Hand-over after the visit to a specialist maker of drives for small automation.

They sell through dealers to builders of robot joints, ball-screw slides and belt axes. They want a 220 V three-phase AC servo motor with an inline 5:1 planetary gearbox, sold as a set, 3,000 sets a year. Dealers also stock motors alone and swap them in the field.

**Ratings**
- 200 W at 3,000 rpm on the rotor. Output 600 rpm, 3.1 N m rated, 10.7 N m peak. The existing drive gives 1.9 A, 6.6 A peak.
- Output shaft: 750 N radial at mid-length with 375 N axial. At 100 rpm its bearings must last 20,000 h.
- Backlash 20 arcmin at most.
- Position known after a power cut, turns included. The drive supplies 5 V, RS-485 and a 3.6 V backup cell.

**Room and mass**
- 170 mm at most behind the mounting face, inside a 75 mm square. On one side rigid parts may reach 50 mm from the axis; the leads run beyond.
- 2.2 kg at most.

**Must fit**
- Machine face: pilot 60 h7, 2 high; four M5 cap screws on a 75 circle, put in from the gearbox side. Shaft 15 h7, its tip 32 from the face, with a 5 x 5 x 22 key and M5 end thread.
- Between motor and gearbox, the common 60 mm servo face: pilot 50, 2.8 high, four M4 on 70, plain shaft 14 x 30.
- Latched plugs at 4.14 pitch, 2 x 2 for power and 3 x 3 for the encoder.

**Surroundings**
- IP54, air from -10 to 40 °C. Casing 90 °C at most at rated load, on a 250 x 250 x 6 aluminium plate.
- The whole metal casing bonded to the lead's earth, 0.1 ohm at most at 10 A.

Works cost should stay under 320 euro a set. They turn, mill, cut gears, grind and wind coils themselves. Regular suppliers do castings, forgings, mouldings, extrusions, stampings, sheet metal, sintering, heat treatment, plating and circuit boards.

## Design

Gearbox positions z run from the machine face toward the motor.

**1. What the shaft load does**

The 750 N acts at z = -18.25. With bearing centres at z = 5 and 39.5, the front one carries 750 x 57.75 / 34.5 = 1,255 N and the rear one 505 N. The peak case is 10.7 N m at the output, or 2.23 N m at the rotor.

**2. Bearings on both sides of the planets**

Two 6203s side by side would be simpler, but 12 mm apart the front one would carry 750 x 35.25 / 12 = 2,200 N. At a catalogue rating of about 9.6 kN that gives some 14,000 h at 100 rpm, below the 20,000 h asked. So a sealed 6203 sits in the flange and a 6808 behind the planets. With the axial load added, the 6203 carries 0.56 x 1,255 + 1.55 x 375 = 1,284 N and reaches about 70,000 h.

The 6203 locates the shaft between a lip, a shoulder and two circlips; the 6808 floats. Carrier and shaft are one piece of 42CrMo4. Bending at the front bearing's centre is 750 N x 23.25 mm on 17 mm diameter, 36 MPa.

**3. The motor shaft ends inside the gearbox**

- *Sun cut on the motor shaft:* shortest, but dealers need the plain 14 x 30 shaft.
- *Jaw coupling between two shafts:* the hub bearing and its circlip end at z = 55. With a 15 mm stub and a 2 mm gap, the motor shaft would start at 72 instead of 43. The set would then be 179 mm long, over the 170 allowed.
- *Chosen:* a hollow hub in a 6804 carries the sun in front and takes the motor shaft through its bearing. A slit ring with one M4 screw clamps it.

At 4.2 N m the screw pulls 4.2 / (0.2 x 0.004) = 5.2 kN. Counting only two faces, friction holds 2 x 0.12 x 5,200 x 0.007 = 8.7 N m against 2.23.

**4. Gears that need no flank grinding**

Sun 24, planets 36 and ring 96 teeth at module 0.5 give 1 + 96/24 = 5. Three planets run on a 30 mm circle.

At peak each mesh carries 2.23 / (3 x 0.006) = 124 N over 10 mm of face. Root stress is about 3 x 124 / (10 x 0.5) = 74 MPa. Contact stress is about 620 MPa at the sun and half that at the ring, where a convex tooth meets a concave one. So sun and planets are case-hardened 16MnCr5, while the ring stays tempered 42CrMo4 and is broached last.

Helical ground teeth would run more quietly. The cost aim and the 20 arcmin allowed decide for straight teeth, as hobbed. Play of 0.04 mm in each mesh gives 0.04 / 15 rad, 9 arcmin; the needles add up to 0.026 / 15, 6 arcmin. Seat errors of 0.03 mm in each mesh can add 2 x 0.03 x tan 20° / 15, 5 arcmin.

**5. A steel ring in an aluminium housing**

Teeth cut straight into a steel housing would save a joint. The housing holds about 63 cm³, so steel adds 0.32 kg to a set of 1.9 kg and uses up the whole 2.2 kg. The housing is therefore 6061, with the ring clamped inside by four M3 x 40 screws. A 0.2 mm gap between flange and housing makes sure that the screws clamp the ring.

The housing is 66 mm round. The 8.5 mm heads of the M5 screws on the 75 circle come within 33.25 mm of the axis and pass it by 0.25 mm. A round flange would exceed 80.5 mm across its holes, so the flange is 68 square.

**6. Torque from a 60 mm frame**

Twelve slots and ten poles. The rotor is 30 mm over its tape and 25 mm long; 18 kPa of shear on it gives 0.64 N m. At 0.34 N m/A the drive's 6.6 A give 2.24 N m, or 10.8 N m at the output at 96 % efficiency. That leaves under 1 % for saturation and hot magnets.

The rotor runs in a clamped 6002 and a 6000 pressed by a wave spring, so heat can lengthen the shaft freely between them.

**7. Getting 44 W out, and keeping it from the encoder**

Hot copper loses 3 x 1.9² x 2 ohm x 1.4 = 30 W and the gears 8 W; with iron and friction the estimate is 44 W. The aluminium body is shrunk onto the stator with 0.09 mm of interference. About half is left at 90 °C, or none at the limits of both bands, so a spring pin keys the stack as well.

The encoder board stands on an 8 mm phenolic ring. It reads a magnet on the shaft's end and counts turns on the backup cell.

**8. Leads, sealing and earth**

A gland standing on the motor's side, about 25 mm high, would reach 55 mm from the axis. A low hood lays the power lead along the motor and reaches 45. The three phase cores pass a grommet to the star board, which joins the coils. The encoder lead leaves through the cap.

O-rings seal motor face and cap, foam the hood, a rubber plug the clamp port, and sealant the other spigots. Joint faces stay bare of anodising, so the earth passes from the lug on the body to the flange.

**Making, at 3,000 sets a year**

- Housing, flange, adapter: turned and drilled from 6061 bar, anodised with seats masked.
- Motor body: 6063 extrusion, which gives flutes and screw ways without milling; bored after anodising.
- End shields: die-cast A380 with draft and 0.3 mm of stock on the seats.
- Carrier, hub, clamp ring, rotor shaft: turned steel; all but the clamp ring ground on their seats.
- Sun and planets: turned, hobbed, hardened, bore or shank ground.
- Laminations: punched in progressive dies, 0.5 mm M400-50A.
- Cap, hood, insulators: moulded PBT-GF30; the cap needs one slide.
- Bearing retainer: laser-cut. Encoder seat: turned phenolic. Balance plates and magnet holder: turned brass. Gasket: die-cut. Star and encoder boards: FR4, made outside.
- Bought: bearings, needle cages, hardened dowel pins as planet pins, magnets, circlips, seals, screws, and leads with moulded-on anchors.

**Assembly and service**

1. Stack, insulate and wind the stator; solder the star board; shrink the body on.
2. Build and balance the rotor. Clamp the front bearing in its shield, press the rotor in and fit its circlip.
3. Solder the phases, fit earth and hood. Join both shields to the body with four tie screws.
4. Fit magnet, encoder seat, board and cap.
5. Slide planets into the carrier's windows and press each pin to its step.
6. Fit front bearing, carrier, ring, rear bearing and housing; then hub, clamp ring and adapter.
7. Slide the motor in and tighten its four M4 screws along the body's flutes. Turn the output until the clamp screw faces the 7 mm port, tighten it and plug the port. The motor comes off the same way in reverse; any hanging load must be held while the clamp screw is turned to the port, and propped there before the screw is loosened.

**Check against the brief**

| Target | Verdict |
|---|---|
| 200 W, 5:1, 3.1 / 10.7 N m | 5:1 met; torques not shown: the torque constant must be worked out hot and at 6.6 A, and the stack lengthened if it falls short; rated heating to be tested |
| 20,000 h at 100 rpm | met, about 70,000 h at the front bearing |
| Backlash 20 arcmin | not shown: 15 with nominal teeth and the widest needle play, 20 with seat errors, which leaves nothing for tooth thickness; its limits must be set before release and the needle play narrowed to make room for them; tooth errors to be tested |
| 170 mm behind the face | met, 150 |
| 75 square; 50 on the lead side | met, 68 and 45 |
| 2.2 kg | 1.9 estimated; to be weighed |
| Machine face, motor face, plugs | met as drawn: 60 h7 x 2, M5 on 75, shaft 15 h7 x 32, key 5 x 5 x 22, M5 end thread; 50 x 2.8, M4 on 70, shaft 14 x 30; 2 x 2 and 3 x 3 at 4.14 |
| Position after a power cut | provided for; to be tested |
| IP54, air from -10 to 40 °C, casing at 90 °C, earth | to be tested |
| 320 euro | not costed, which must be done before release; unground straight teeth, extruded body and bought planet pins serve it |

Trade-offs, some still open:

- There is no brake, so a hanging load turns the gearbox back when power is off. The maker is still to be asked whether the set needs one; if not, the dealers' data sheet must warn of this and say that such an axis needs a brake of its own.
- The winding has no temperature sensor; the drive must limit heating. The maker has yet to confirm that it does; otherwise a sensor must be added.
- At a constant 600 rpm under full shaft load the front bearing lasts only about 12,000 h.
- The pressed planet pins swell the 6808's journal, so that bearing must be the C3 kind, and little play is left, or none: the fit alone can reach 0.027 mm, and C3 play starts at 0.015. The journal must be made smaller and the play worked out with the swelling.
- The adapter's corners stand behind the M5 screws. These go in from the side, through a 56 mm space, with a short key.

design.py (build123d, millimetres) builds the pieces and their assembly, and ends with product, the parts list, where each made piece names the folder of its shop programs. Its other words: bodies: what moves as one, the first standing still; joins: how the copies of a body hold; joints: a tree, each at 0 in the pose drawn; couples: gears, screws, belts and cables; cables: drawn only; order: each copy with the way it comes from, and how far; show: about six seconds of the product at work; stands: false if it is held, hung or bolted down; mounted: what a wall, door or bench holds; planet: wheels on a carrier; in_place: wound, tied or threaded where it sits; yearly: how many are made in a year; spec: the ratings, loads, sizes and flows of such a product; drives: what moves each axis; tools: tool points with their payload; tolerances: datums, sizes and fits that matter, by piece. Part 1 of 3:

FILE: design.py
"""AC servo motor, 200 W, with a 5:1 inline planetary gearbox.

Pieces are drawn with the axis along z, from the output toward the cap, and +x toward the side where the leads leave.
Gearbox pieces measure z from the output's mounting face, motor pieces from the motor's. Sections are (diameter, z[, chamfer]).
"""

import math
from collections import namedtuple

from build123d import *


Bearing = namedtuple("Bearing", "bore outside width land seal")
Circlip = namedtuple("Circlip", "seat groove thick wide lug")
Tapped = namedtuple("Tapped", "d depth drilled")
Ring = namedtuple("Ring", "bore cord")

# Fits and fasteners
PRESS, SUN_PRESS, PLATE_PRESS = 0.02, 0.025, 0.05  # interference on the diameter; the brass plates stay tight on the hot rotor
SHRINK = 0.09  # of the body on the stator; half of it is left at 90 C
JOURNAL = 0.01  # a bearing's journal, k5, over its bore
SLIP, LOCATE = 0.03, 0.01  # play of a spigot, and of one that centres gears, taken off the shaft
BREAK, LEAD = 0.4, 0.5  # broken edge, lead-in chamfer
SEAM = 0.1  # gap at a shoulder that must not seat
CLIP_PLAY = 0.1  # of a circlip in its groove, half to each side
PITCH = {3: 0.5, 4: 0.7, 5: 0.8}
CLEAR = {3: 3.4, 4: 4.5, 5: 5.5}
M3_SINK = 6
DRILL_POINT = 140
CAST_STOCK, CAST_DRAFT, CORE_DRAFT, MOULD_DRAFT, INSIDE_R = 0.3, 1.5, 3, 1, 0.6

# Ball bearings, and their circlips to DIN 471 and DIN 472
OUTPUT_BEARING = Bearing(17, 40, 12, 24.4, 35)  # 6203
CARRIER_BEARING = Bearing(40, 52, 7, 43.7, 49.3)  # 6808 with C3 clearance, as the planet pins swell its journal
HUB_BEARING = Bearing(20, 32, 7, 23.8, 29.2)  # 6804
FRONT_BEARING = Bearing(15, 32, 9, 20.4, 28.2)  # 6002
REAR_BEARING = Bearing(10, 26, 8, 15.1, 22.4)  # 6000
SEAL_T, SEAL_GRIP, BALL_SHARE = 0.6, 0.025, 0.29
OUTPUT_JOURNAL, CAGE_JOURNAL, HUB_JOURNAL, FRONT_JOURNAL, REAR_JOURNAL = (
    b.bore + JOURNAL for b in (OUTPUT_BEARING, CARRIER_BEARING, HUB_BEARING, FRONT_BEARING, REAR_BEARING))
OUTPUT_CLIP = Circlip(OUTPUT_BEARING.bore, 16.2, 1, 2.8, 3.8)
FLANGE_CLIP = Circlip(OUTPUT_BEARING.outside, 42.5, 1.75, 3.9, 5.8)
HUB_CLIP = Circlip(HUB_BEARING.bore, 19, 1.2, 2.6, 4)
HOUSING_CLIP = Circlip(HUB_BEARING.outside, 33.7, 1.2, 2.5, 3.3)  # the concentric kind, whose low lugs pass the hub's collar
ROTOR_CLIP = Circlip(FRONT_BEARING.bore, 14.3, 1, 2.2, 3.6)
EYE_R, EYE_HOLE_R, CLIP_GAP = 1.6, 0.7, 2

# Output face of the 70 mm gearbox class: pilot 60 h7, 4 x 5.5 on 75; shaft 15 h7 with a DIN 6885 A key
FLANGE, FLANGE_T, FLANGE_CORNERS = 68, 7, 88
PILOT_D, PILOT_H, BOLT_CIRCLE = 60, 2, 75
LIP_D, LIP_T = 38, 1
NECK_D, NECK_END, NECK_GAP = 64, 18, 0.2  # the gap stays open, so that the screws clamp the ring gear
SHAFT_D, SHAFT_TIP, COLLAR_AT = 15, -32, -4.5
END_THREAD, END_SINK = Tapped(5, 15, 18.5), 6.2
KEY_W, KEY_L, KEY_SEAT, KEY_FROM_TIP = 5, 22, 3, 2.5
AXIS_HEIGHT = FLANGE / 2

MODULE, PRESSURE_ANGLE, THINNING, ROOT_FLARE = 0.5, 20, 0.02, 0.08
SUN_TEETH, PLANET_TEETH, PLANETS = 24, 36, 3
RING_TEETH = SUN_TEETH + 2 * PLANET_TEETH
RATIO = 1 + RING_TEETH / SUN_TEETH
ORBIT = MODULE * (SUN_TEETH + PLANET_TEETH) / 2
PLANET_AT, FACE_W = 23, 10
RING_D, RING_AT, RING_END, TOOTH_LEAD = 62, 21, 35, 0.8
PIN_D, PIN_L, NEEDLE_D, NEEDLE_L, NEEDLE_PLAY = 6, 24, 1.5, 9.8, 0.02  # 0.008 to 0.026 of the play is left on an m6 pin
RACE_D = PIN_D + 2 * NEEDLE_D + NEEDLE_PLAY
WASHER_D, WASHER_T, END_PLAY = 12, 0.5, 0.2
SUN_END, SHANK_D, SHANK_END, SUN_ROOM = 34, 10, 42, 1

# Carrier cage
CAGE_D, CAGE_AT, CAGE_BORE, SHOULDER_D = 43, 16, 20, 22
WINDOW_W, WINDOW_R, WINDOW_FLOOR = 23, 3.1, 4.5
WINDOW_L = FACE_W + 2 * WASHER_T + END_PLAY
WINDOW_MID = PLANET_AT + FACE_W / 2
WAIST_D, WAIST_L = 41.8, WINDOW_L - 2 * SEAM  # its flanks lead planets and washers into the windows
PIN_AT, MANDREL_D = 18, 4  # each pin stops on a step; a mandrel through the step centres its washers
OUTPUT_BEARING_AT = LIP_T - PILOT_H
OUTPUT_BEARING_END = OUTPUT_BEARING_AT + OUTPUT_BEARING.width
CARRIER_BEARING_AT = 36
CAGE_END = CARRIER_BEARING_AT + CARRIER_BEARING.width
CAGE_ROOM_D, CAGE_ROOM_AT = 46, 15

# Gear housing
HOUSING_D, HOUSING_STEP, HOUSING_END = 66, 19.5, 63  # the heads of M5 mounting screws pass along it
WEB_D, WEB_AT, HUB_BEARING_AT = 28, 44, 47
HUB_BEARING_END = HUB_BEARING_AT + HUB_BEARING.width
HOUSING_CIRCLE, HOUSING_SCREW_L, HOUSING_SCREW_AT = 57, 40, 55
HOUSING_THREAD = Tapped(3, 7.5, 9.5)
DOWEL_D, DOWEL_L, DOWEL_IN, DOWEL_HOLE, DOWEL_ROOM = 3, 24, 5, 3.1, 6

# Coupling
NOSE_D, HUB_SEAT_AT, HUB_BORE_AT = 18, 44, SHANK_END
HUB_COLLAR_D, HUB_COLLAR_END, HUB_END = 23, 57, 71
COLLET_D, COLLET_SLIT, COLLET_SLIT_AT = 17, 1, 58
CLAMP_D, CLAMP_AT, CLAMP_W, CLAMP_SLIT = 36, 62, 10, 1.5
CLAMP_OFFSET, CLAMP_SEAT, CLAMP_SINK, CLAMP_SCREW_L = 12, 5.5, 7.5, 16
BALANCE_ANGLE, BALANCE_FLAT = 114, 15.5  # the flat that balances counterbore and slit
CLAMP_MID, CLAMP_END = CLAMP_AT + CLAMP_W / 2, CLAMP_AT + CLAMP_W
SPRING_PIN_D, SPRING_PIN_WALL, SPRING_PIN_SLIT, SPRING_PIN_ROOM = 2, 0.4, 0.3, 2.5  # ISO 8752, and the hole that its free end stands in
CLAMP_PIN_L, CLAMP_PIN_IN = 10, 1.1  # it keeps the ring on the collet, and turns the screw to the port with the gears

# Adapter, for the 60 mm servo motor face: pilot 50 h7, 4 x M4 on 70, shaft 14 x 30
FRAME, MOTOR_AT, ADAPTER_CORNERS = 60, 73, 83
MOTOR_PILOT_D, MOTOR_PILOT_H, MOTOR_CIRCLE, MOTOR_SCREW_L = 50, 2.8, 70, 14
MOTOR_SHAFT_D, MOTOR_SHAFT_L, MOTOR_THREAD = 14, 30, Tapped(5, 10, 13.5)  # the plain shaft that is made for clamp hubs
REGISTER_D, REGISTER_AT, ADAPTER_BORE, ADAPTER_FLOOR = 52, 60, 37.5, 65.5
ADAPTER_CIRCLE, ADAPTER_SCREW_L, ADAPTER_THREAD = 43.5, 12, Tapped(3, 8, 10)
PORT_D, PORT_AT, PORT_DEPTH = 7, 67.5, 20  # the way to the clamp screw
PLUG_L, PLUG_GRIP, PLUG_HEAD_D, PLUG_HEAD_T = 5, 0.3, 8.5, 1
FACE_RING, FACE_GROOVE_W, FACE_GROOVE_DEPTH = Ring(52, 1.5), 2.2, 1.15

# Motor body and shields
MOTOR_FLANGE_T, MOTOR_FLANGE_R = 6, 3
BODY_END, SHIELD_T = 55, 5
FLUTE_AT, FLUTE_R, EDGE_R = 19.5, 5, 1.5
NOTCH_AT, NOTCH_R, NOTCH_DEPTH = (11.5, 22.5), 3.5, 2
TIE_AT, TIE_L, SPOT_DEPTH = (15.2, 25.8), 55, 1
BODY_CORE, BODY_FRONT_BORE, SPIGOT_L, SPIGOT_WALL = 52, 53, 2, 2.5
PILOT_BORE, FRONT_LIP_D, FRONT_BEARING_AT, SHIELD_WEB, FRONT_HUB_D, RIB_W = 47, 27, 1.5, 3, 38, 7
FRONT_BEARING_END = FRONT_BEARING_AT + FRONT_BEARING.width
RETAINER_D, RETAINER_T, RETAINER_CIRCLE, RETAINER_SCREW_L, RETAINER_SPOT = 47.5, 2, 40, 10, 2.5
FRONT_HUB_END = FRONT_BEARING_END - 2 * SEAM  # the retainer bears on the narrowest bearing too
REAR_HUB_D, REAR_BEARING_AT, SHIELD_HOLE = 30.5, 49.5, 12
REAR_BEARING_END = REAR_BEARING_AT + REAR_BEARING.width
SPRING_D, SPRING_BORE, SPRING_T, SPRING_ROOM, SPRING_SQUEEZE = 25.6, 21.2, 0.3, 1, 0.2
RIM_D, RIM_H, CAP_RING, RIM_GROOVE_D, RIM_GROOVE_W = 47.6, 4.5, Ring(45.5, 1.5), 45.6, 2.1

# Stator: 12 slots, 60 turns of 0.45 wire on each tooth, in star: 0.34 N m/A, 21 V at 1000 rpm, 4 ohm between leads
SLOTS, STATOR_D, STATOR_BORE = 12, 54, 31
SHEET, SHEETS = 0.5, 50
TOOTH_W, TIP_BACK, YOKE_AT, SLOT_MOUTH = 4.2, 16.6, 23.6, 2
PEG_CIRCLE, PEG_ANGLES, PEG_HOLE, PEG_D, PEG_L = 50.2, (-30, 30, 180), 1.6, 1.5, 1.5
STATOR_PIN_AT, STATOR_PIN_L, STATOR_PIN_IN = 36, 4, 0.8  # it stands in a groove along the stack, and keys it at any heat
LINER_T, CHEEK_T, CHEEK_W = 0.25, 1, 6.2
INSULATOR_D, INSULATOR_T, CHEEK_H, INSULATOR_WALL = 51.8, 2, 3, 1.2
COIL_FROM, COIL_TO, COIL_GAP, END_TURN, COIL_CLEAR = 16.9, 23.3, 0.3, 2.8, 1.5
STACK = SHEET * SHEETS
STACK_AT = FRONT_BEARING_END + RETAINER_T + COIL_CLEAR + END_TURN + INSULATOR_T
STACK_END = STACK_AT + STACK
LINER_L = STACK + 2 * INSULATOR_T  # it stands out of the stack through both insulators
LEAD_CIRCLE, LEAD_D, LEAD_HOLE, LEAD_PROUD = 45, 0.45, 0.8, 0.6
STAR_T, STAR_BORE, STAR_CLEAR = 1, 33.5, 1  # the insulator's rim holds the board's bare eyes so far off the coils
INSULATOR_H = INSULATOR_T + END_TURN + STAR_CLEAR
STAR_LUGS, STAR_LUG_T, STAR_LUG_H = ((-45, 3), (30, 2)), 1, 1.4  # angle and width of the two lugs on which the star board fits one way
STAR_AT = STACK_END + INSULATOR_H
TERMINAL_CIRCLE, TERMINAL_STEP, TERMINAL_D, TERMINAL_HOLE, TERMINAL_H = 37.4, 30, 1, 1.2, 1.4
TERMINAL_COLLAR_D, TERMINAL_COLLAR_T = 1.6, 0.3

# Rotor: ten surface magnets under glass tape, air gap 0.5
POLES, CORE_D, MAGNET_D, MAGNET_ARC, TAPE_D = 10, 25, 29.6, 30, 30
RIB_H, POLE_RIB_W, TAB_W, TAB_H = 0.6, 1.2, 3, 1
PLATE_D, PLATE_T = 28, 2.5
ROTOR_SEAT_AT, ROTOR_COLLAR_D, ROTOR_SEAT_D, ROTOR_SEAT_END, ROTOR_NECK_D = -1, 19, 15, 47, 13
STUB_D, STUB_AT, STUB_END = 6, 58, 61.4

# Encoder
HOLDER_D, HOLDER_WEB, HOLDER_VENT, DISC_D, DISC_T, DISC_END = 9, 1, 3, 6, 2.5, 65.2
SEAT_D, SEAT_BORE, SEAT_H = 42, 30, 8
ENCODER_D, BOARD_T, ENCODER_CIRCLE, ENCODER_HOLE, ENCODER_SCREW_L = 44, 1.6, 36, 3.2, 14
GUIDE_D, GUIDE_L, GUIDE_IN, GUIDE_ANGLES = 2.5, 14, 3, (205, 335)  # two dowels clock the seat and centre the board
PLUG_PROUD = 2.5
SHIELD_END = BODY_END + SHIELD_T
ENCODER_AT = SHIELD_END + SEAT_H
SOCKET_AT, SOCKET_ANGLE, SOCKET = 9, 120, (4.05, 12, 4.25)  # JST GH, 7 poles

# Cap
FOOT_T, FOOT_R, DOME_D, CAP_L, DOME_R, DOME_BLEND = 5, 0.8, 52, 17, 1.5, 1
CAP_WALL, SKIRT, LUG_PLAY, CAP_BOSS_D, CAP_SCREW_L = 2, 1.2, 0.2, 7, 10
OUTLET_W, OUTLET_FACE, OUTLET_AT, OUTLET_D, OUTLET_WALL = 11.5, 29, 11, 6.5, 5.4

# Power hood and leads
HOOD_AT, HOOD_L, HOOD_W, HOOD_FOOT, HOOD_R = 25, 30, 31, 2.5, 2
HUMP_W, HUMP_H, HUMP_SLOPE_L, HUMP_END_H = 16, 14, 10, 5.5
HOOD_SCREW_Y, HOOD_SCREW_IN, HOOD_SCREW_L, EARTH_AT = 11, 5, 8, 46
GASKET_T, GASKET_HOLE, COLLAR_D, COLLAR_H = 1.5, 5.8, 5.6, 1  # the hood's collars stop the foam at a third of squeeze
INLET_D, INLET_H, INLET_WALL = 8, 6, 5
ANCHOR_W, ANCHOR_L, ANCHOR_FRONT = 11.4, 3, 2  # the power bush's square flanges, behind and before that wall
WIRE_SLOT_AT, WIRE_SLOT, GROMMET_T, GROMMET_L = 51, (10, 3.6), 0.7, 3.6
LUG_T, LUG_D, LUG_L, EARTH_SCREW_L, LOCK_D, LOCK_T = 0.6, 5.6, 6.5, 4, 6, 0.4
POWER_LEAD_D, ENCODER_LEAD_D, CORE_WIRE_D, BUNDLE_D = 6, 5, 1.3, 2.4
BUSH_L, BUSH_GRIP, BARB, BARB_L = 7, 0.2, 0.7, 1.1
PLUG_PITCH, PLUG_LENGTH = 4.14, 24  # Mini-Universal Mate-N-Lok

# Rating labels, left blank
LABEL_T = 0.1
MOTOR_LABEL, MOTOR_LABEL_AT = (24, 46), 31
GEAR_LABEL_ARC, GEAR_LABEL_W, GEAR_LABEL_AT = 65, 13, 34

# Turned sections from front to rear, outside and inside
FLANGE_OUTSIDE = [(PILOT_D, -PILOT_H, BREAK), (PILOT_D, 0), (FLANGE_CORNERS, 0), (FLANGE_CORNERS, FLANGE_T), (NECK_D, FLANGE_T),
                  (NECK_D, NECK_END - NECK_GAP), (RING_D - LOCATE, NECK_END - NECK_GAP), (RING_D - LOCATE, RING_AT, BREAK)]
FLANGE_INSIDE = [(LIP_D, -PILOT_H, BREAK), (LIP_D, OUTPUT_BEARING_AT), (OUTPUT_BEARING.outside, OUTPUT_BEARING_AT),
                 (OUTPUT_BEARING.outside, CAGE_ROOM_AT, LEAD), (CAGE_ROOM_D, CAGE_ROOM_AT), (CAGE_ROOM_D, RING_AT, BREAK)]
HOUSING_OUTSIDE = [(NECK_D, NECK_END), (HOUSING_D, HOUSING_STEP), (HOUSING_D, HOUSING_END, BREAK)]
HOUSING_INSIDE = [(RING_D, NECK_END, BREAK), (RING_D, RING_END), (CARRIER_BEARING.outside, RING_END, BREAK), (CARRIER_BEARING.outside, WEB_AT),
                  (WEB_D, WEB_AT, BREAK), (WEB_D, HUB_BEARING_AT), (HUB_BEARING.outside, HUB_BEARING_AT), (HUB_BEARING.outside, REGISTER_AT, LEAD),
                  (REGISTER_D, REGISTER_AT), (REGISTER_D, HOUSING_END, BREAK)]
RING_OUTSIDE = [(RING_D - LOCATE, RING_AT, BREAK), (RING_D - LOCATE, RING_END, BREAK)]
RING_INSIDE = [(MODULE * (RING_TEETH - 2), RING_AT, TOOTH_LEAD), (MODULE * (RING_TEETH - 2), RING_END, TOOTH_LEAD)]
CARRIER_OUTSIDE = [(SHAFT_D, SHAFT_TIP, 2 * BREAK), (SHAFT_D, COLLAR_AT), (OUTPUT_JOURNAL, COLLAR_AT, BREAK), (OUTPUT_JOURNAL, OUTPUT_BEARING_END),
                   (SHOULDER_D, OUTPUT_BEARING_END, BREAK), (SHOULDER_D, CAGE_AT), (CAGE_D, CAGE_AT, LEAD), (CAGE_D, CARRIER_BEARING_AT),
                   (CAGE_JOURNAL, CARRIER_BEARING_AT), (CAGE_JOURNAL, CAGE_END, LEAD)]
CAGE_INSIDE = [(CAGE_BORE, PLANET_AT - SUN_ROOM), (CAGE_BORE, CAGE_END, LEAD)]
PLANET_OUTSIDE = [(MODULE * (PLANET_TEETH + 2), 0, BREAK), (MODULE * (PLANET_TEETH + 2), FACE_W, BREAK)]
PLANET_INSIDE = [(RACE_D, 0, BREAK), (RACE_D, FACE_W, BREAK)]
SUN_OUTSIDE = [(MODULE * (SUN_TEETH + 2), PLANET_AT, BREAK), (MODULE * (SUN_TEETH + 2), SUN_END), (SHANK_D + SUN_PRESS, SUN_END), (SHANK_D + SUN_PRESS, SHANK_END, LEAD)]
HUB_OUTSIDE = [(NOSE_D, SUN_END, LEAD), (NOSE_D, HUB_SEAT_AT), (HUB_JOURNAL, HUB_SEAT_AT, BREAK), (HUB_JOURNAL, HUB_BEARING_END),
               (HUB_COLLAR_D, HUB_BEARING_END), (HUB_COLLAR_D, HUB_COLLAR_END, BREAK), (HUB_BEARING.bore, HUB_COLLAR_END), (HUB_BEARING.bore, CLAMP_AT),
               (COLLET_D, CLAMP_AT), (COLLET_D, HUB_END, BREAK)]
HUB_INSIDE = [(SHANK_D, SUN_END, BREAK), (SHANK_D, HUB_BORE_AT), (MOTOR_SHAFT_D, HUB_BORE_AT), (MOTOR_SHAFT_D, HUB_END, BREAK)]
CLAMP_OUTSIDE = [(CLAMP_D, CLAMP_AT, BREAK), (CLAMP_D, CLAMP_END, BREAK)]
CLAMP_INSIDE = [(COLLET_D, CLAMP_AT, BREAK), (COLLET_D, CLAMP_END, BREAK)]
ADAPTER_OUTSIDE = [(REGISTER_D - SLIP, REGISTER_AT, LEAD), (REGISTER_D - SLIP, HOUSING_END + SEAM), (ADAPTER_CORNERS, HOUSING_END + SEAM), (ADAPTER_CORNERS, MOTOR_AT)]
ADAPTER_INSIDE = [(ADAPTER_BORE, REGISTER_AT), (ADAPTER_BORE, ADAPTER_FLOOR), (MOTOR_PILOT_D, ADAPTER_FLOOR), (MOTOR_PILOT_D, MOTOR_AT, BREAK)]
BODY_INSIDE = [(BODY_FRONT_BORE, MOTOR_FLANGE_T, BREAK), (BODY_FRONT_BORE, STACK_AT), (STATOR_D - SHRINK, STACK_AT), (STATOR_D - SHRINK, BODY_END, BREAK)]
FRONT_PILOT = [(MOTOR_PILOT_D - SLIP, -MOTOR_PILOT_H, BREAK), (MOTOR_PILOT_D - SLIP, 0)]
FRONT_SPIGOT = [(BODY_FRONT_BORE - SLIP, MOTOR_FLANGE_T), (BODY_FRONT_BORE - SLIP, MOTOR_FLANGE_T + SPIGOT_L, BREAK)]
FRONT_INSIDE = [(FRONT_LIP_D, -CAST_STOCK), (FRONT_LIP_D, FRONT_BEARING_AT), (FRONT_BEARING.outside, FRONT_BEARING_AT), (FRONT_BEARING.outside, FRONT_HUB_END, LEAD)]
REAR_SPIGOT = [(STATOR_D - SHRINK - SLIP, BODY_END - SPIGOT_L, BREAK), (STATOR_D - SHRINK - SLIP, BODY_END)]
REAR_INSIDE = [(REAR_BEARING.outside, REAR_BEARING_AT, LEAD), (REAR_BEARING.outside, REAR_BEARING_END + SPRING_ROOM),
               (SHIELD_HOLE, REAR_BEARING_END + SPRING_ROOM), (SHIELD_HOLE, SHIELD_END)]
RIM_OUTSIDE = [(RIM_D, SHIELD_END), (RIM_D, SHIELD_END + RIM_H, BREAK)]
RIM_INSIDE = [(SEAT_D, SHIELD_END), (SEAT_D, SHIELD_END + RIM_H, BREAK)]
RIM_GROOVE_AT = SHIELD_END + 1
ROTOR_OUTSIDE = [(MOTOR_SHAFT_D, -MOTOR_SHAFT_L, LEAD), (MOTOR_SHAFT_D, ROTOR_SEAT_AT - LEAD), (FRONT_JOURNAL, ROTOR_SEAT_AT), (FRONT_JOURNAL, FRONT_BEARING_END),
                 (ROTOR_COLLAR_D, FRONT_BEARING_END), (ROTOR_COLLAR_D, STACK_AT - PLATE_T), (ROTOR_SEAT_D, STACK_AT - PLATE_T), (ROTOR_SEAT_D, ROTOR_SEAT_END, LEAD),
                 (ROTOR_NECK_D, ROTOR_SEAT_END), (ROTOR_NECK_D, REAR_BEARING_AT), (REAR_JOURNAL, REAR_BEARING_AT), (REAR_JOURNAL, STUB_AT, BREAK),
                 (STUB_D - SLIP, STUB_AT), (STUB_D - SLIP, STUB_END, BREAK)]
PLATE_OUTSIDE = [(PLATE_D, 0, BREAK), (PLATE_D, PLATE_T, BREAK)]
PLATE_INSIDE = [(ROTOR_SEAT_D - PLATE_PRESS, 0, BREAK), (ROTOR_SEAT_D - PLATE_PRESS, PLATE_T, BREAK)]
HOLDER_OUTSIDE = [(HOLDER_D, STUB_AT, BREAK), (HOLDER_D, DISC_END, BREAK)]
HOLDER_INSIDE = [(STUB_D, STUB_AT, BREAK), (STUB_D, DISC_END - DISC_T - HOLDER_WEB), (HOLDER_VENT, DISC_END - DISC_T - HOLDER_WEB), (HOLDER_VENT, DISC_END - DISC_T),
                 (DISC_D + 2 * SLIP, DISC_END - DISC_T), (DISC_D + 2 * SLIP, DISC_END)]
SEAT_OUTSIDE = [(SEAT_D - SEAM, SHIELD_END, LEAD), (SEAT_D - SEAM, ENCODER_AT)]
SEAT_INSIDE = [(SEAT_BORE, SHIELD_END), (SEAT_BORE, ENCODER_AT)]


def polar(radius, degrees):
    return radius * math.cos(math.radians(degrees)), radius * math.sin(math.radians(degrees))


def turn(point, degrees):
    c, s = polar(1, degrees)
    return point[0] * c - point[1] * s, point[0] * s + point[1] * c


def circle_of(diameter, count, start=0):
    return [polar(diameter / 2, start + 360 * k / count) for k in range(count)]


# Hole patterns
BOLT_HOLES = circle_of(BOLT_CIRCLE, 4, 45)
HOUSING_HOLES = circle_of(HOUSING_CIRCLE, 4, 45)
DOWEL_AT = polar(HOUSING_CIRCLE / 2, 0)
ADAPTER_HOLES = circle_of(ADAPTER_CIRCLE, 4)
MOTOR_HOLES = circle_of(MOTOR_CIRCLE, 4, 45)
PIN_HOLES = circle_of(2 * ORBIT, PLANETS)
RETAINER_HOLES = circle_of(RETAINER_CIRCLE, 3)
ENCODER_HOLES = circle_of(ENCODER_CIRCLE, 3, 60)
BOARD_GUIDES = [polar(ENCODER_CIRCLE / 2, angle) for angle in GUIDE_ANGLES]
GUIDE_HOLES = [turn(p, SOCKET_ANGLE) for p in BOARD_GUIDES]
PEG_HOLES = [polar(PEG_CIRCLE / 2, angle) for angle in PEG_ANGLES]
LEAD_HOLES = circle_of(LEAD_CIRCLE, 2 * SLOTS, -90 / SLOTS)
TERMINALS = [polar(TERMINAL_CIRCLE / 2, k * TERMINAL_STEP) for k in (-1, 0, 1)]  # W, U, V
TIE_HOLES = [turn(TIE_AT, 90 * k) for k in range(4)]
CAP_HOLES = [(-x, y) for x, y in TIE_HOLES]
HOOD_HOLES = [(side * HOOD_SCREW_Y, y) for y in (HOOD_SCREW_IN, HOOD_L - HOOD_SCREW_IN) for side in (1, -1)]
SIDE_THREADS = [(0, EARTH_AT), *((y, HOOD_AT + z) for y, z in HOOD_HOLES)]
BASE = (Align.CENTER, Align.CENTER, Align.MIN)


# Sketches and features that several pieces share

def chamfered(corners):
    """The closed outline of (diameter, z[, chamfer]) corners as (radius, z) points."""
    points = [Vector(c[0] / 2, c[1]) for c in corners]
    outline = []
    for k, corner in enumerate(corners):
        if len(corner) == 2:
            outline.append(points[k])
        else:
            outline += [points[k] + (other - points[k]).normalized() * corner[2] for other in (points[k - 1], points[(k + 1) % len(points)])]
    return [(p.X, p.Y) for p in outline]


def half_section(outside, inside=None):
    inside = inside or [(0, outside[0][1]), (0, outside[-1][1])]
    with BuildSketch(Plane.XZ) as section:
        Polygon(*chamfered([*outside, *inside[::-1]]), align=None)
    return section.sketch


def band(bore, outside, start, end):
    """The half section of a plain ring."""
    return half_section([(outside, start), (outside, end)], [(bore, start), (bore, end)])


def bore_section(inside):
    """The half section of the room within a stepped bore, with its mouths."""
    outside = [(2 * FLANGE, inside[0][1]), (2 * FLANGE, inside[-1][1])]
    wall = chamfered([*inside, *outside[::-1]])[:-2]
    return half_section([(2 * r, z) for r, z in wall])


def clip_groove(clip, face, side):
    """Start and end of the groove for a circlip that stands before (-1) or behind (1) a bearing's face."""
    return sorted((face - side * CLIP_PLAY / 2, face + side * (clip.thick + CLIP_PLAY / 2)))


def groove_section(clip, face, side):
    return band(*sorted((clip.groove, 2 * clip.seat - clip.groove)), *clip_groove(clip, face, side))


def drilled_section(d, depth):
    """A blind hole from z = 0 down, ending in the drill's point."""
    point = d / 2 / math.tan(math.radians(DRILL_POINT / 2))
    with BuildSketch(Plane.XZ) as section:
        Polygon((0, 0), (0, -depth - point), (d / 2, -depth), (d / 2, 0), align=None)
    return section.sketch


def blind_hole(d, depth):
    with BuildPart() as hole:
        revolve(drilled_section(d, depth), Axis.Z)
    return hole.part


def tapped_hole(thread, sink=None):
    with BuildPart() as hole:
        revolve(drilled_section(thread.d - PITCH[thread.d], thread.drilled), Axis.Z)
        extrude(disc(thread.d), -thread.depth)
        if sink:
            revolve(half_section([(thread.d, (thread.d - sink) / 2), (sink, 0)]), Axis.Z)
    return hole.part


def disc(d):
    with BuildSketch() as face:
        Circle(d / 2)
    return face.sketch


def edges_at(part, z, within=FRAME):
    """The edges that lie flat at this height, within a diameter."""
    return [e for e in part.edges() if all(abs((e @ t).Z - z) < 1e-4 and math.hypot((e @ t).X, (e @ t).Y) < within / 2 for t in (0, 0.5, 1))]


def rear_face(z):
    return Plane.XY.offset(z)


def front_face(z):
    """A face that looks toward the output; x stays, y is turned over."""
    return Plane((0, 0, z), x_dir=(1, 0, 0), z_dir=(0, 0, -1))


def side_face(x, z=0):
    """A face that looks toward the leads; its x is the piece's y, its y runs along the axis."""
    return Plane((x, 0, z), x_dir=(0, 1, 0), z_dir=(1, 0, 0))


def flank(teeth, thickness, radii):
    """Points on the involute of a tooth that lies about +x and is so thick on its pitch circle."""
    pitch, alpha = MODULE * teeth / 2, math.radians(PRESSURE_ANGLE)
    base = pitch * math.cos(alpha)
    rolls = [math.acos(min(base / r, 1)) for r in radii]
    return [polar(r, -math.degrees(thickness / 2 / pitch + math.tan(alpha) - alpha - math.tan(a) + a)) for r, a in zip(radii, rolls)]


def tooth_flank(teeth, internal=False):
    """A tooth's flank from its flared foot to its head; in an internal gear, a gap's."""
    pitch = MODULE * teeth / 2
    if internal:
        return flank(teeth, math.pi * MODULE / 2 + THINNING, (pitch - MODULE, pitch, pitch + 1.25 * MODULE))
    start = max(pitch - 0.9 * MODULE, pitch * math.cos(math.radians(PRESSURE_ANGLE)))
    foot, *involute = flank(teeth, math.pi * MODULE / 2 - THINNING, (pitch - 1.25 * MODULE, start, pitch, pitch + MODULE))
    return [turn(foot, -math.degrees(ROOT_FLARE / foot[0])), *involute]


def gear_outline(teeth, internal=False):
    """A wheel with a tooth on +x; for an internal gear, the room within it."""
    up = tooth_flank(teeth, internal)
    down = [(x, -y) for x, y in up]
    with BuildSketch() as tooth:
        with BuildLine():
            for side in (up, down):
                Polyline((up[0][0] - MODULE, 0), *side[:-2])
                ThreePointArc(*side[-3:])
            Line(up[-1], down[-1])
        make_face()
    with BuildSketch() as wheel:
        Circle(math.hypot(*up[0]) + 1e-3)
        with PolarLocations(0, teeth):
            add(tooth.sketch)
    return wheel.sketch


def tip_chamfer(corner, way):
    """The half section that a lead-in takes off the teeth at a blank's (diameter, z, chamfer) corner."""
    d, z, size = corner
    return half_section([(d + 2 * size, z), (d + 2 * size, z + 2 * way * size)], [(d - 2 * size, z)])


def fluted_square(inset=0):
    """The motor's section: a square with a flute at each corner for the mounting screws."""
    face, flute = FRAME / 2 - inset, FLUTE_AT - inset
    with BuildSketch() as section:
        Rectangle(2 * face, 2 * flute)
        Rectangle(2 * flute, 2 * face)
        inner = section.vertices().group_by(lambda v: round(math.hypot(v.X, v.Y), 3))[0]
        fillet(inner, FLUTE_R + inset)
        fillet(section.vertices().group_by(lambda v: round(math.hypot(v.X, v.Y), 3))[-1], max(EDGE_R - inset, LEAD))
    return section.sketch


def notches(inset=0):
    """One corner of each arm of the rear shield is sunk for a tie screw."""
    with BuildSketch() as corners:
        with PolarLocations(0, 4):
            with Locations((NOTCH_AT[0] + inset, NOTCH_AT[1] + inset)):
                RectangleRounded(FRAME / 4, FRAME / 4, NOTCH_R, align=Align.MIN)
    return corners.sketch


# Gearbox

def make_output_flange():
    with BuildPart() as flange:
        revolve(half_section(FLANGE_OUTSIDE, FLANGE_INSIDE), Axis.Z)
        Box(FLANGE, FLANGE, 2 * FLANGE, mode=Mode.INTERSECT)
        rims = flange.edges().filter_by(lambda e: (e @ 0).Z == (e @ 1).Z and math.hypot((e @ 0).X, (e @ 0).Y) > FLANGE / 2)
        chamfer(rims, BREAK)
        revolve(groove_section(FLANGE_CLIP, OUTPUT_BEARING_END, 1), Axis.Z, mode=Mode.SUBTRACT)
        with Locations(front_face(0)), Locations(*BOLT_HOLES):
            CounterSinkHole(CLEAR[5] / 2, CLEAR[5] / 2 + BREAK, counter_sink_angle=90)
        with Locations(rear_face(RING_AT)):
            with Locations(*HOUSING_HOLES):
                add(tapped_hole(HOUSING_THREAD), mode=Mode.SUBTRACT)
            with Locations(DOWEL_AT):
                add(blind_hole(DOWEL_D - PRESS, DOWEL_IN + 1), mode=Mode.SUBTRACT)
    return flange.part


def make_gear_housing():
    with BuildPart() as housing:
        revolve(half_section(HOUSING_OUTSIDE, HOUSING_INSIDE), Axis.Z)
        revolve(groove_section(HOUSING_CLIP, HUB_BEARING_END, 1), Axis.Z, mode=Mode.SUBTRACT)
        with Locations(rear_face(HOUSING_END)), Locations(*HOUSING_HOLES):
            CounterBoreHole(CLEAR[3] / 2, M3_SINK / 2, HOUSING_END - HOUSING_SCREW_AT)
        with Locations(rear_face(REGISTER_AT)), Locations(*ADAPTER_HOLES):
            add(tapped_hole(ADAPTER_THREAD), mode=Mode.SUBTRACT)
        with Locations(front_face(RING_END)), Locations(DOWEL_AT):
            add(blind_hole(DOWEL_HOLE, DOWEL_ROOM), mode=Mode.SUBTRACT)
    return housing.part


def make_ring_gear():
    # Straight teeth, broached last in tempered steel and not nitrided
    with BuildPart() as ring:
        revolve(half_section(RING_OUTSIDE), Axis.Z)
        extrude(gear_outline(RING_TEETH, internal=True).rotate(Axis.Z, 180 / RING_TEETH), RING_END, dir=(0, 0, 1), mode=Mode.SUBTRACT)
        for (d, z, size), way in zip(RING_INSIDE, (1, -1)):
            revolve(half_section([(d + 2 * size, z), (d - 2 * size, z + 2 * way * size)]), Axis.Z, mode=Mode.SUBTRACT)
        with Locations(rear_face(RING_END)):
            with Locations(*HOUSING_HOLES):
                Hole(CLEAR[3] / 2)
            with Locations(DOWEL_AT):
                Hole(DOWEL_HOLE / 2)
    return ring.part


def make_carrier_shaft():
    with BuildPart() as carrier:
        revolve(half_section(CARRIER_OUTSIDE), Axis.Z)
        revolve(bore_section(CAGE_INSIDE), Axis.Z, mode=Mode.SUBTRACT)
        revolve(groove_section(OUTPUT_CLIP, OUTPUT_BEARING_AT, -1), Axis.Z, mode=Mode.SUBTRACT)
        flanks = [(CAGE_D + 1, WINDOW_MID + side * (WAIST_L + CAGE_D + 1 - WAIST_D) / 2) for side in (-1, 1)]
        revolve(half_section(flanks, [(WAIST_D, WINDOW_MID + side * WAIST_L / 2) for side in (-1, 1)]), Axis.Z, mode=Mode.SUBTRACT)
        with BuildSketch(*[Plane(Rot(Z=360 * k / PLANETS) * side_face(WINDOW_FLOOR, WINDOW_MID).location) for k in range(PLANETS)]):
            RectangleRounded(WINDOW_W, WINDOW_L, WINDOW_R)
        extrude(amount=CAGE_D / 2, mode=Mode.SUBTRACT)
        with Locations(rear_face(CAGE_END)), Locations(*PIN_HOLES):
            CounterSinkHole((PIN_D - PRESS) / 2, PIN_D / 2 + BREAK, CAGE_END - PIN_AT, 90)
            Hole(MANDREL_D / 2)
        with BuildSketch(side_face(SHAFT_D / 2, SHAFT_TIP + KEY_FROM_TIP + KEY_L / 2)):
            SlotOverall(KEY_L, KEY_W - PRESS, rotation=90)
        extrude(amount=-KEY_SEAT, mode=Mode.SUBTRACT)
        with Locations(front_face(SHAFT_TIP)):
            add(tapped_hole(END_THREAD, END_SINK), mode=Mode.SUBTRACT)
    return carrier.part


def make_planet():
    # The flanks of planets and sun stay as hobbed under a thin case, unground
    with BuildPart() as planet:
        extrude(gear_outline(PLANET_TEETH), FACE_W, dir=(0, 0, 1))
        revolve(bore_section(PLANET_INSIDE), Axis.Z, mode=Mode.SUBTRACT)
        for corner, way in zip(PLANET_OUTSIDE, (1, -1)):
            revolve(tip_chamfer(corner, way), Axis.Z, mode=Mode.SUBTRACT)
    return planet.part


def make_sun_gear():
    with BuildPart() as sun:
        extrude(rear_face(PLANET_AT) * gear_outline(SUN_TEETH), SUN_END - PLANET_AT, dir=(0, 0, 1))
        revolve(tip_chamfer(SUN_OUTSIDE[0], 1), Axis.Z, mode=Mode.SUBTRACT)
        revolve(half_section(SUN_OUTSIDE[2:]), Axis.Z)
    return sun.part


def make_coupling_hub():
    with BuildPart() as hub:
        revolve(half_section(HUB_OUTSIDE, HUB_INSIDE), Axis.Z)
        revolve(groove_section(HUB_CLIP, HUB_BEARING_AT, -1), Axis.Z, mode=Mode.SUBTRACT)
        with Locations((0, 0, COLLET_SLIT_AT)):
            Box(COLLET_SLIT, HUB_COLLAR_D, HUB_END - COLLET_SLIT_AT, align=BASE, mode=Mode.SUBTRACT)
        extrude(side_face(0, CLAMP_MID) * disc(SPRING_PIN_ROOM), COLLET_D, mode=Mode.SUBTRACT)
    return hub.part


def make_clamp_ring():
    """The screw's head lies in a counterbore, so that the ring runs on at both sides of it."""
    with BuildPart() as clamp:
        revolve(half_section(CLAMP_OUTSIDE, CLAMP_INSIDE), Axis.Z)
        with BuildSketch(rear_face(CLAMP_AT)):
            Rectangle(CLAMP_SLIT, CLAMP_D, align=(Align.CENTER, Align.MAX))
            with PolarLocations(BALANCE_FLAT, 1, BALANCE_ANGLE):
                Rectangle(CLAMP_D, CLAMP_D, align=(Align.MIN, Align.CENTER))
        extrude(amount=CLAMP_W, mode=Mode.SUBTRACT)
        for d, start, way in ((CLAMP_SINK, CLAMP_SEAT, 1), (CLEAR[4], 0, 1), (4, 0, -1)):
            with BuildSketch(side_face(start, CLAMP_MID)), Locations((-CLAMP_OFFSET, 0)):
                Circle(d / 2)
            extrude(amount=way * CLAMP_D, mode=Mode.SUBTRACT)
        extrude(side_face(0, CLAMP_MID) * disc(SPRING_PIN_D), CLAMP_D, mode=Mode.SUBTRACT)
    return clamp.part


def make_adapter():
    with BuildPart() as adapter:
        revolve(half_section(ADAPTER_OUTSIDE, ADAPTER_INSIDE), Axis.Z)
        Box(FRAME, FRAME, 2 * MOTOR_AT, mode=Mode.INTERSECT)
        rims = adapter.edges().filter_by(lambda e: (e @ 0).Z == (e @ 1).Z and math.hypot((e @ 0).X, (e @ 0).Y) > FRAME / 2)
        chamfer(rims, BREAK / 2)
        revolve(band(FACE_RING.bore, FACE_RING.bore + 2 * FACE_GROOVE_W, MOTOR_AT - FACE_GROOVE_DEPTH, MOTOR_AT), Axis.Z, mode=Mode.SUBTRACT)
        with Locations(rear_face(MOTOR_AT)):
            with Locations(*MOTOR_HOLES):
                Hole(4 / 2)
            with Locations(*ADAPTER_HOLES):
                Hole(CLEAR[3] / 2)
        with Locations(side_face(FRAME / 2, PORT_AT)), Locations((-CLAMP_OFFSET, 0)):
            Hole(PORT_D / 2, PORT_DEPTH)
    return adapter.part


# Motor

def drafted(d, height, angle=CORE_DRAFT):
    """A diameter after so much height of draft; a negative height narrows it."""
    return d + 2 * height * math.tan(math.radians(angle))


def rib_pockets():
    """The room between the front shield's hub, ribs and spigot."""
    with BuildPart() as pockets:
        with BuildSketch(rear_face(SHIELD_WEB)) as floor:
            Circle(BODY_FRONT_BORE / 2 - SPIGOT_WALL)
            Circle(FRONT_HUB_D / 2, mode=Mode.SUBTRACT)
            with PolarLocations(FRONT_HUB_D / 2, len(RETAINER_HOLES)):
                Rectangle(FRONT_HUB_D / 2, RIB_W, mode=Mode.SUBTRACT)
            fillet(floor.vertices(), EDGE_R)
        for face in floor.faces():
            extrude(rear_face(SHIELD_WEB) * face, FRONT_BEARING_END, dir=(0, 0, 1), taper=-CORE_DRAFT)
        fillet(edges_at(pockets, SHIELD_WEB), INSIDE_R)
    return pockets.part


def front_shield_casting():
    parting, floor, hub_end = MOTOR_FLANGE_T + CAST_STOCK, -CAST_STOCK, FRONT_HUB_END + CAST_STOCK
    top, spigot_end = -MOTOR_PILOT_H - CAST_STOCK, MOTOR_FLANGE_T + SPIGOT_L + CAST_STOCK
    spigot, ribs = BODY_FRONT_BORE + 2 * CAST_STOCK, BODY_FRONT_BORE - 2 * SPIGOT_WALL
    lip, seat, shoulder = FRONT_LIP_D - 2 * CAST_STOCK, FRONT_BEARING.outside - 2 * CAST_STOCK, FRONT_BEARING_AT + CAST_STOCK
    with BuildPart() as casting:
        with BuildSketch(rear_face(parting)):
            RectangleRounded(FRAME, FRAME, MOTOR_FLANGE_R)
        extrude(amount=floor - parting, taper=CAST_DRAFT)
        revolve(half_section([(MOTOR_PILOT_D + 2 * CAST_STOCK, top), (drafted(MOTOR_PILOT_D + 2 * CAST_STOCK, floor - top), floor)]), Axis.Z)
        revolve(half_section([(PILOT_BORE, top), (drafted(PILOT_BORE, top), 0)]), Axis.Z, mode=Mode.SUBTRACT)
        revolve(half_section([(drafted(spigot, SPIGOT_L), parting), (spigot, spigot_end), (drafted(ribs, hub_end - spigot_end), spigot_end), (ribs, hub_end)]), Axis.Z)
        fillet([edge for z in (floor, 0, parting) for edge in edges_at(casting, z, FRAME - SPIGOT_WALL)], INSIDE_R)
        add(rib_pockets(), mode=Mode.SUBTRACT)
        revolve(half_section([(drafted(lip, -shoulder), 0), (lip, shoulder), (drafted(seat, shoulder - hub_end), shoulder), (seat, hub_end)]), Axis.Z, mode=Mode.SUBTRACT)
        fillet(max(edges_at(casting, shoulder), key=lambda e: e.length), INSIDE_R)
    return casting.part


def make_front_shield():
    far, hub_end = 2 * FRAME, FRONT_HUB_END
    with BuildPart() as shield:
        add(front_shield_casting())
        revolve(half_section([(far, -FRAME), (far, 0)], [(0, -FRAME), (0, -MOTOR_PILOT_H), *FRONT_PILOT]), Axis.Z, mode=Mode.SUBTRACT)
        spigot_end, ribs = FRONT_SPIGOT[1][1], FRONT_SPIGOT[1][0] - 2 * SPIGOT_WALL
        revolve(half_section([(far, MOTOR_FLANGE_T), (far, FRAME)], [*FRONT_SPIGOT, (ribs, spigot_end), (ribs, hub_end), (0, hub_end), (0, FRAME)]), Axis.Z, mode=Mode.SUBTRACT)
        revolve(bore_section(FRONT_INSIDE), Axis.Z, mode=Mode.SUBTRACT)
        with Locations(front_face(0)), Locations(*RETAINER_HOLES):
            CounterBoreHole(CLEAR[3] / 2, M3_SINK / 2, RETAINER_SPOT)
        with Locations(*MOTOR_HOLES):
            Hole(CLEAR[4] / 2)
        with Locations(*TIE_HOLES):
            Hole(3 / 2)
    return shield.part


def body_section():
    """The extrusion: eight screw ways, so that it fits either way round."""
    with BuildSketch() as section:
        add(fluted_square())
        Circle(BODY_CORE / 2, mode=Mode.SUBTRACT)
        with Locations(*TIE_HOLES, *CAP_HOLES):
            Circle(CLEAR[3] / 2, mode=Mode.SUBTRACT)
    return section.sketch


def make_motor_body():
    with BuildPart() as body:
        extrude(rear_face(MOTOR_FLANGE_T) * body_section(), BODY_END - MOTOR_FLANGE_T)
        revolve(bore_section(BODY_INSIDE), Axis.Z, mode=Mode.SUBTRACT)
        with BuildSketch(side_face(FRAME / 2)):
            with Locations((0, WIRE_SLOT_AT)):
                SlotOverall(*WIRE_SLOT)
            with Locations(*SIDE_THREADS):
                Circle(3 / 2)
            with Locations((0, STATOR_PIN_AT)):
                Circle(SPRING_PIN_D / 2)
        extrude(amount=-FRAME / 4, mode=Mode.SUBTRACT)
    return body.part


def rear_shield_casting():
    parting, back = BODY_END - CAST_STOCK, SHIELD_END + CAST_STOCK
    spigot, spigot_end = STATOR_D + 2 * CAST_STOCK, BODY_END - SPIGOT_L - CAST_STOCK
    hub_end, rim_end = REAR_BEARING_AT - CAST_STOCK, SHIELD_END + RIM_H + CAST_STOCK
    rim, seat, pocket = RIM_D + 2 * CAST_STOCK, SEAT_D - 2 * CAST_STOCK, STATOR_D - 2 * SPIGOT_WALL
    with BuildPart() as casting:
        extrude(rear_face(parting) * fluted_square(), back - parting, taper=CAST_DRAFT)
        extrude(rear_face(SHIELD_END - NOTCH_DEPTH) * notches(), SHIELD_T, taper=-CORE_DRAFT, mode=Mode.SUBTRACT)
        revolve(half_section([(spigot, spigot_end), (drafted(spigot, SPIGOT_L), parting)], [(drafted(pocket, SPIGOT_L), spigot_end), (pocket, parting)]), Axis.Z)
        revolve(half_section([(REAR_HUB_D, hub_end), (drafted(REAR_HUB_D, parting - hub_end), parting)]), Axis.Z)
        revolve(half_section([(drafted(rim, RIM_H), back), (rim, rim_end)], [(drafted(seat, -RIM_H), back), (seat, rim_end)]), Axis.Z)
        fillet(edges_at(casting, parting, FRAME - SPIGOT_WALL) + edges_at(casting, back, STATOR_D - SPIGOT_WALL), INSIDE_R)
        bore, hole, floor = REAR_BEARING.outside - 2 * CAST_STOCK, SHIELD_HOLE - 2 * CAST_STOCK, REAR_BEARING_END + SPRING_ROOM - CAST_STOCK
        revolve(half_section([(bore, hub_end), (drafted(bore, hub_end - floor), floor), (hole, floor), (drafted(hole, floor - back), back)]), Axis.Z, mode=Mode.SUBTRACT)
        fillet(max(edges_at(casting, floor, REAR_HUB_D), key=lambda e: e.length), INSIDE_R)
    return casting.part


def make_rear_shield():
    far, spigot_end, between = 2 * FRAME, REAR_SPIGOT[0][1], SEAT_D
    with BuildPart() as shield:
        add(rear_shield_casting())
        revolve(half_section([(far, 0), (far, BODY_END)], [(0, 0), (0, REAR_BEARING_AT), (between, REAR_BEARING_AT), (between, spigot_end), *REAR_SPIGOT]), Axis.Z, mode=Mode.SUBTRACT)
        revolve(half_section([(far, SHIELD_END), (far, far)], [*RIM_OUTSIDE, *RIM_INSIDE[::-1], (0, SHIELD_END), (0, far)]), Axis.Z, mode=Mode.SUBTRACT)
        revolve(bore_section(REAR_INSIDE), Axis.Z, mode=Mode.SUBTRACT)
        revolve(band(RIM_GROOVE_D, RIM_D + 1, RIM_GROOVE_AT, RIM_GROOVE_AT + RIM_GROOVE_W), Axis.Z, mode=Mode.SUBTRACT)
        with Locations(rear_face(SHIELD_END)):
            with Locations(*TIE_HOLES):
                CounterBoreHole(CLEAR[3] / 2, M3_SINK / 2, NOTCH_DEPTH + SPOT_DEPTH)
            with Locations(*CAP_HOLES, *ENCODER_HOLES):
                Hole(3 / 2)
            with Locations(*GUIDE_HOLES):
                add(blind_hole(GUIDE_D - PRESS, GUIDE_IN + LEAD), mode=Mode.SUBTRACT)
    return shield.part


def make_bearing_retainer():
    with BuildPart() as retainer:
        with BuildSketch():
            Circle(RETAINER_D / 2)
            Circle(FRONT_LIP_D / 2, mode=Mode.SUBTRACT)
        extrude(amount=RETAINER_T)
        with Locations(*RETAINER_HOLES):
            Hole(3 / 2)
    return retainer.part


def slot_outline(inset=0):
    """The corners of the slot that follows the tooth on +x, from its mouth round to its mouth; inset lines it."""
    half = 180 / SLOTS
    cos, sin = polar(1, half)
    tip, side, yoke, mouth = TIP_BACK + inset, TOOTH_W / 2 + inset, YOKE_AT - inset, SLOT_MOUTH / 2
    inner = STATOR_BORE / 2 - 1
    wall = [(u, (u * sin - mouth) / cos) for u in (inner, tip)] + [(tip, side), (yoke, side)]
    other = [turn((u, -v), 2 * half) for u, v in wall[::-1]]
    return [*wall, (yoke, yoke * sin / cos), *other]


def stator_rim():
    """The stack's outline, with the groove for the body's pin behind the tooth on +x."""
    with BuildSketch() as rim:
        Circle(STATOR_D / 2)
        with Locations((STATOR_D / 2, 0)):
            RectangleRounded(2 * (STATOR_PIN_IN + 2 * SEAM), SPRING_PIN_ROOM, BREAK, mode=Mode.SUBTRACT)
    return rim.sketch


def make_stator_lamination():
    with BuildPart() as sheet:
        with BuildSketch():
            add(stator_rim())
            Circle(STATOR_BORE / 2, mode=Mode.SUBTRACT)
            with PolarLocations(0, SLOTS):
                Polygon(*slot_outline(), align=None, mode=Mode.SUBTRACT)
            with Locations(*PEG_HOLES):
                Circle(PEG_HOLE / 2, mode=Mode.SUBTRACT)
        extrude(amount=SHEET)
    return sheet.part


def make_slot_liner():
    # Its two edges are folded over each other across the slot's mouth after winding; drawn as one closed sleeve
    with BuildPart() as liner:
        with BuildSketch():
            Polygon(*slot_outline()[1:-1], align=None)
            Polygon(*slot_outline(LINER_T)[1:-1], align=None, mode=Mode.SUBTRACT)
        extrude(amount=LINER_L, dir=(0, 0, 1))
    return liner.part


def star_lugs(play=0):
    """The lugs on the insulator's rim, or with play their notches in the star board."""
    with BuildSketch() as lugs:
        for angle, width in STAR_LUGS:
            with PolarLocations((INSULATOR_D - INSULATOR_WALL - STAR_LUG_T) / 2 - play, 1, angle):
                RectangleRounded(STAR_LUG_T * (3 if play else 1), width + 2 * play, BREAK + play, align=(Align.MIN, Align.CENTER))
    return lugs.sketch

def make_insulator():
    """Covers each tooth's end, sleeves the liners that stand out of the slots, and holds each coil between a cheek and the rim."""
    cheek = TIP_BACK - CHEEK_T
    with BuildPart() as insulator:
        with BuildSketch():
            Circle(INSULATOR_D / 2)
            RegularPolygon(cheek, SLOTS, major_radius=False, rotation=180 / SLOTS, mode=Mode.SUBTRACT)
            with PolarLocations(0, SLOTS):
                Polygon(*slot_outline(), align=None, mode=Mode.SUBTRACT)
        extrude(amount=INSULATOR_T)
        with BuildSketch(rear_face(INSULATOR_T)), PolarLocations(cheek + CHEEK_T / 2, SLOTS):
            Rectangle(CHEEK_T, CHEEK_W)
        extrude(amount=CHEEK_H, taper=MOULD_DRAFT)
        wall, rise = INSULATOR_D - 2 * INSULATOR_WALL, INSULATOR_H - INSULATOR_T
        revolve(half_section([(INSULATOR_D, INSULATOR_T), (drafted(INSULATOR_D, -rise, MOULD_DRAFT), INSULATOR_H)],
                             [(wall, INSULATOR_T), (drafted(wall, rise, MOULD_DRAFT), INSULATOR_H)]), Axis.Z)
        extrude(rear_face(INSULATOR_H) * star_lugs(), STAR_LUG_H)
        with BuildSketch(), Locations(*PEG_HOLES):
            Circle(PEG_D / 2)
        extrude(amount=-PEG_L)
    return insulator.part


def make_coil():
    """Wound round the tooth on +x, with both ends led up through the star board."""
    # The turns are one body
    core_w, core_l = TOOTH_W + 2 * LINER_T, STACK + 2 * INSULATOR_T
    with BuildPart() as coil:
        for u in (COIL_FROM, COIL_TO):
            with BuildSketch(side_face(u, STACK / 2)):
                RectangleRounded(2 * (u * math.tan(math.pi / SLOTS) - COIL_GAP), core_l + 2 * END_TURN, END_TURN - 0.5)
        loft()
        with BuildSketch(side_face(0, STACK / 2)):
            Rectangle(core_w, core_l)
        extrude(amount=STATOR_D, mode=Mode.SUBTRACT)
        with BuildSketch(rear_face(STACK + INSULATOR_T + 1)), Locations(*LEAD_HOLES[:2]):
            Circle(LEAD_D / 2)
        extrude(amount=INSULATOR_H - INSULATOR_T - 1 + STAR_T + LEAD_PROUD)
    return coil.part


def star_outline():
    with BuildSketch() as outline:
        Circle(INSULATOR_D / 2)
        Circle(STAR_BORE / 2, mode=Mode.SUBTRACT)
        add(star_lugs(SEAM), mode=Mode.SUBTRACT)
    return outline.sketch


def make_star_board():
    with BuildPart() as board:
        extrude(star_outline(), STAR_T)
        with Locations(*LEAD_HOLES):
            Hole(LEAD_HOLE / 2)
        with Locations(*TERMINALS):
            Hole(TERMINAL_HOLE / 2)
    return board.part


def make_rotor_shaft():
    with BuildPart() as shaft:
        revolve(half_section(ROTOR_OUTSIDE), Axis.Z)
        revolve(groove_section(ROTOR_CLIP, FRONT_BEARING_AT, -1), Axis.Z, mode=Mode.SUBTRACT)
        with BuildSketch(side_face(ROTOR_SEAT_D / 2, ROTOR_SEAT_END)):
            SlotOverall(2 * (ROTOR_SEAT_END - STACK_AT) + TAB_W, TAB_W, rotation=90)
        extrude(amount=-TAB_H, mode=Mode.SUBTRACT)
        with Locations(front_face(-MOTOR_SHAFT_L)):
            add(tapped_hole(MOTOR_THREAD, END_SINK), mode=Mode.SUBTRACT)
    return shaft.part


def rotor_section():
    """Ribs set the magnets apart; a tab drives the shaft."""
    with BuildSketch() as section:
        Circle(CORE_D / 2)
        with PolarLocations(CORE_D / 2, POLES, 180 / POLES):
            Rectangle(2 * RIB_H, POLE_RIB_W)
        Circle((ROTOR_SEAT_D + SLIP) / 2, mode=Mode.SUBTRACT)
        with Locations((ROTOR_SEAT_D / 2 + SEAM, 0)):
            Rectangle(2 * TAB_H, TAB_W - SEAM)
    return section.sketch


def make_rotor_lamination():
    with BuildPart() as sheet:
        extrude(rotor_section(), SHEET)
    return sheet.part


def make_balance_plate():
    # The finished rotor is balanced to G2.5 by shallow holes in both plates, which differ from rotor to rotor and are left off
    with BuildPart() as plate:
        revolve(half_section(PLATE_OUTSIDE, PLATE_INSIDE), Axis.Z)
    return plate.part


def make_magnet_holder():
    with BuildPart() as holder:
        revolve(half_section(HOLDER_OUTSIDE, HOLDER_INSIDE), Axis.Z)
    return holder.part


def make_encoder_seat():
    with BuildPart() as seat:
        revolve(half_section(SEAT_OUTSIDE, SEAT_INSIDE), Axis.Z)
        with Locations(rear_face(ENCODER_AT)):
            with Locations(*ENCODER_HOLES):
                Hole(CLEAR[3] / 2)
            with Locations(*GUIDE_HOLES):
                Hole(GUIDE_D / 2 + LUG_PLAY)
    return seat.part


def make_encoder_board():
    with BuildPart() as board:
        extrude(disc(ENCODER_D), BOARD_T)
        with Locations(*ENCODER_HOLES):
            Hole(ENCODER_HOLE / 2)
        with Locations(*BOARD_GUIDES):
            Hole((GUIDE_D + SEAM) / 2)
    return board.part


def make_cap():
    """z = 0 is the face that seats on the rear shield."""
    bore = DOME_D - 2 * CAP_WALL
    with BuildPart() as cap:
        extrude(fluted_square(), FOOT_T, taper=MOULD_DRAFT)
        fillet(cap.edges().group_by(Axis.Z)[-1], FOOT_R)
        with BuildSketch():
            add(fluted_square(SKIRT))
            Circle(DOME_D / 2, mode=Mode.SUBTRACT)
            with Locations(*[Location(p, math.degrees(math.atan2(p[1], p[0]))) for p in CAP_HOLES]):
                Rectangle(2 * CAP_BOSS_D, CAP_BOSS_D, mode=Mode.SUBTRACT)
        extrude(amount=FOOT_T - CAP_WALL, taper=MOULD_DRAFT, mode=Mode.SUBTRACT)
        with BuildSketch():
            add(fluted_square())
            add(fluted_square(SKIRT), mode=Mode.SUBTRACT)
            add(notches(LUG_PLAY), mode=Mode.INTERSECT)
        extrude(amount=LUG_PLAY - NOTCH_DEPTH)
        with BuildSketch(rear_face(FOOT_T)):
            Circle(DOME_D / 2)
            Rectangle(OUTLET_FACE, OUTLET_W, align=(Align.MIN, Align.CENTER))
        extrude(amount=CAP_L - FOOT_T, taper=MOULD_DRAFT)
        fillet(cap.edges().group_by(Axis.Z)[-1], DOME_R)
        with BuildSketch(Plane.XZ), Locations((DOME_D / 2 + DOME_BLEND - SEAM / 2, FOOT_T + DOME_BLEND - SEAM / 2)):
            Rectangle(2 * DOME_BLEND, 2 * DOME_BLEND, align=Align.MAX)
            Circle(DOME_BLEND, mode=Mode.SUBTRACT)
        revolve(axis=Axis.Z)
        revolve(bore_section([(bore, 0, LEAD), (drafted(bore, CAP_WALL - CAP_L, MOULD_DRAFT), CAP_L - CAP_WALL)]), Axis.Z, mode=Mode.SUBTRACT)
        fillet(edges_at(cap, CAP_L - CAP_WALL), INSIDE_R)
        with Locations(*CAP_HOLES):
            Hole(CLEAR[3] / 2)
        with BuildSketch(side_face(FRAME / 2, OUTLET_AT)):
            Circle(OUTLET_D / 2)
        extrude(amount=-FRAME / 4, mode=Mode.SUBTRACT)
    return cap.part


def hump(inset):
    """The raised part of the hood, or with an inset the room inside it."""
    start, end = INLET_WALL if inset else 0, HOOD_L - inset
    slope = math.degrees(math.atan2(HUMP_H - HUMP_END_H, HUMP_SLOPE_L))
    with BuildPart() as body:
        with BuildSketch(), Locations((0, (start + end) / 2)):
            RectangleRounded(HUMP_W - 2 * inset, end - start, HOOD_R - inset / 2)
        extrude(amount=HUMP_H - inset, taper=MOULD_DRAFT)
        split(bisect_by=Plane((0, HOOD_L, HUMP_END_H), z_dir=(0, *polar(1, 90 - slope))).offset(-inset), keep=Keep.BOTTOM)
        fillet([e for e in body.edges() if min((e @ 0).Z, (e @ 1).Z) > HOOD_FOOT], INSIDE_R if inset else EDGE_R)
    return body.part


def hood_outline(hole):
    with BuildSketch() as foot:
        with Locations((0, HOOD_L / 2)):
            RectangleRounded(HOOD_W, HOOD_L, HOOD_R)
        with Locations(*HOOD_HOLES):
            Circle(hole / 2, mode=Mode.SUBTRACT)
    return foot.sketch
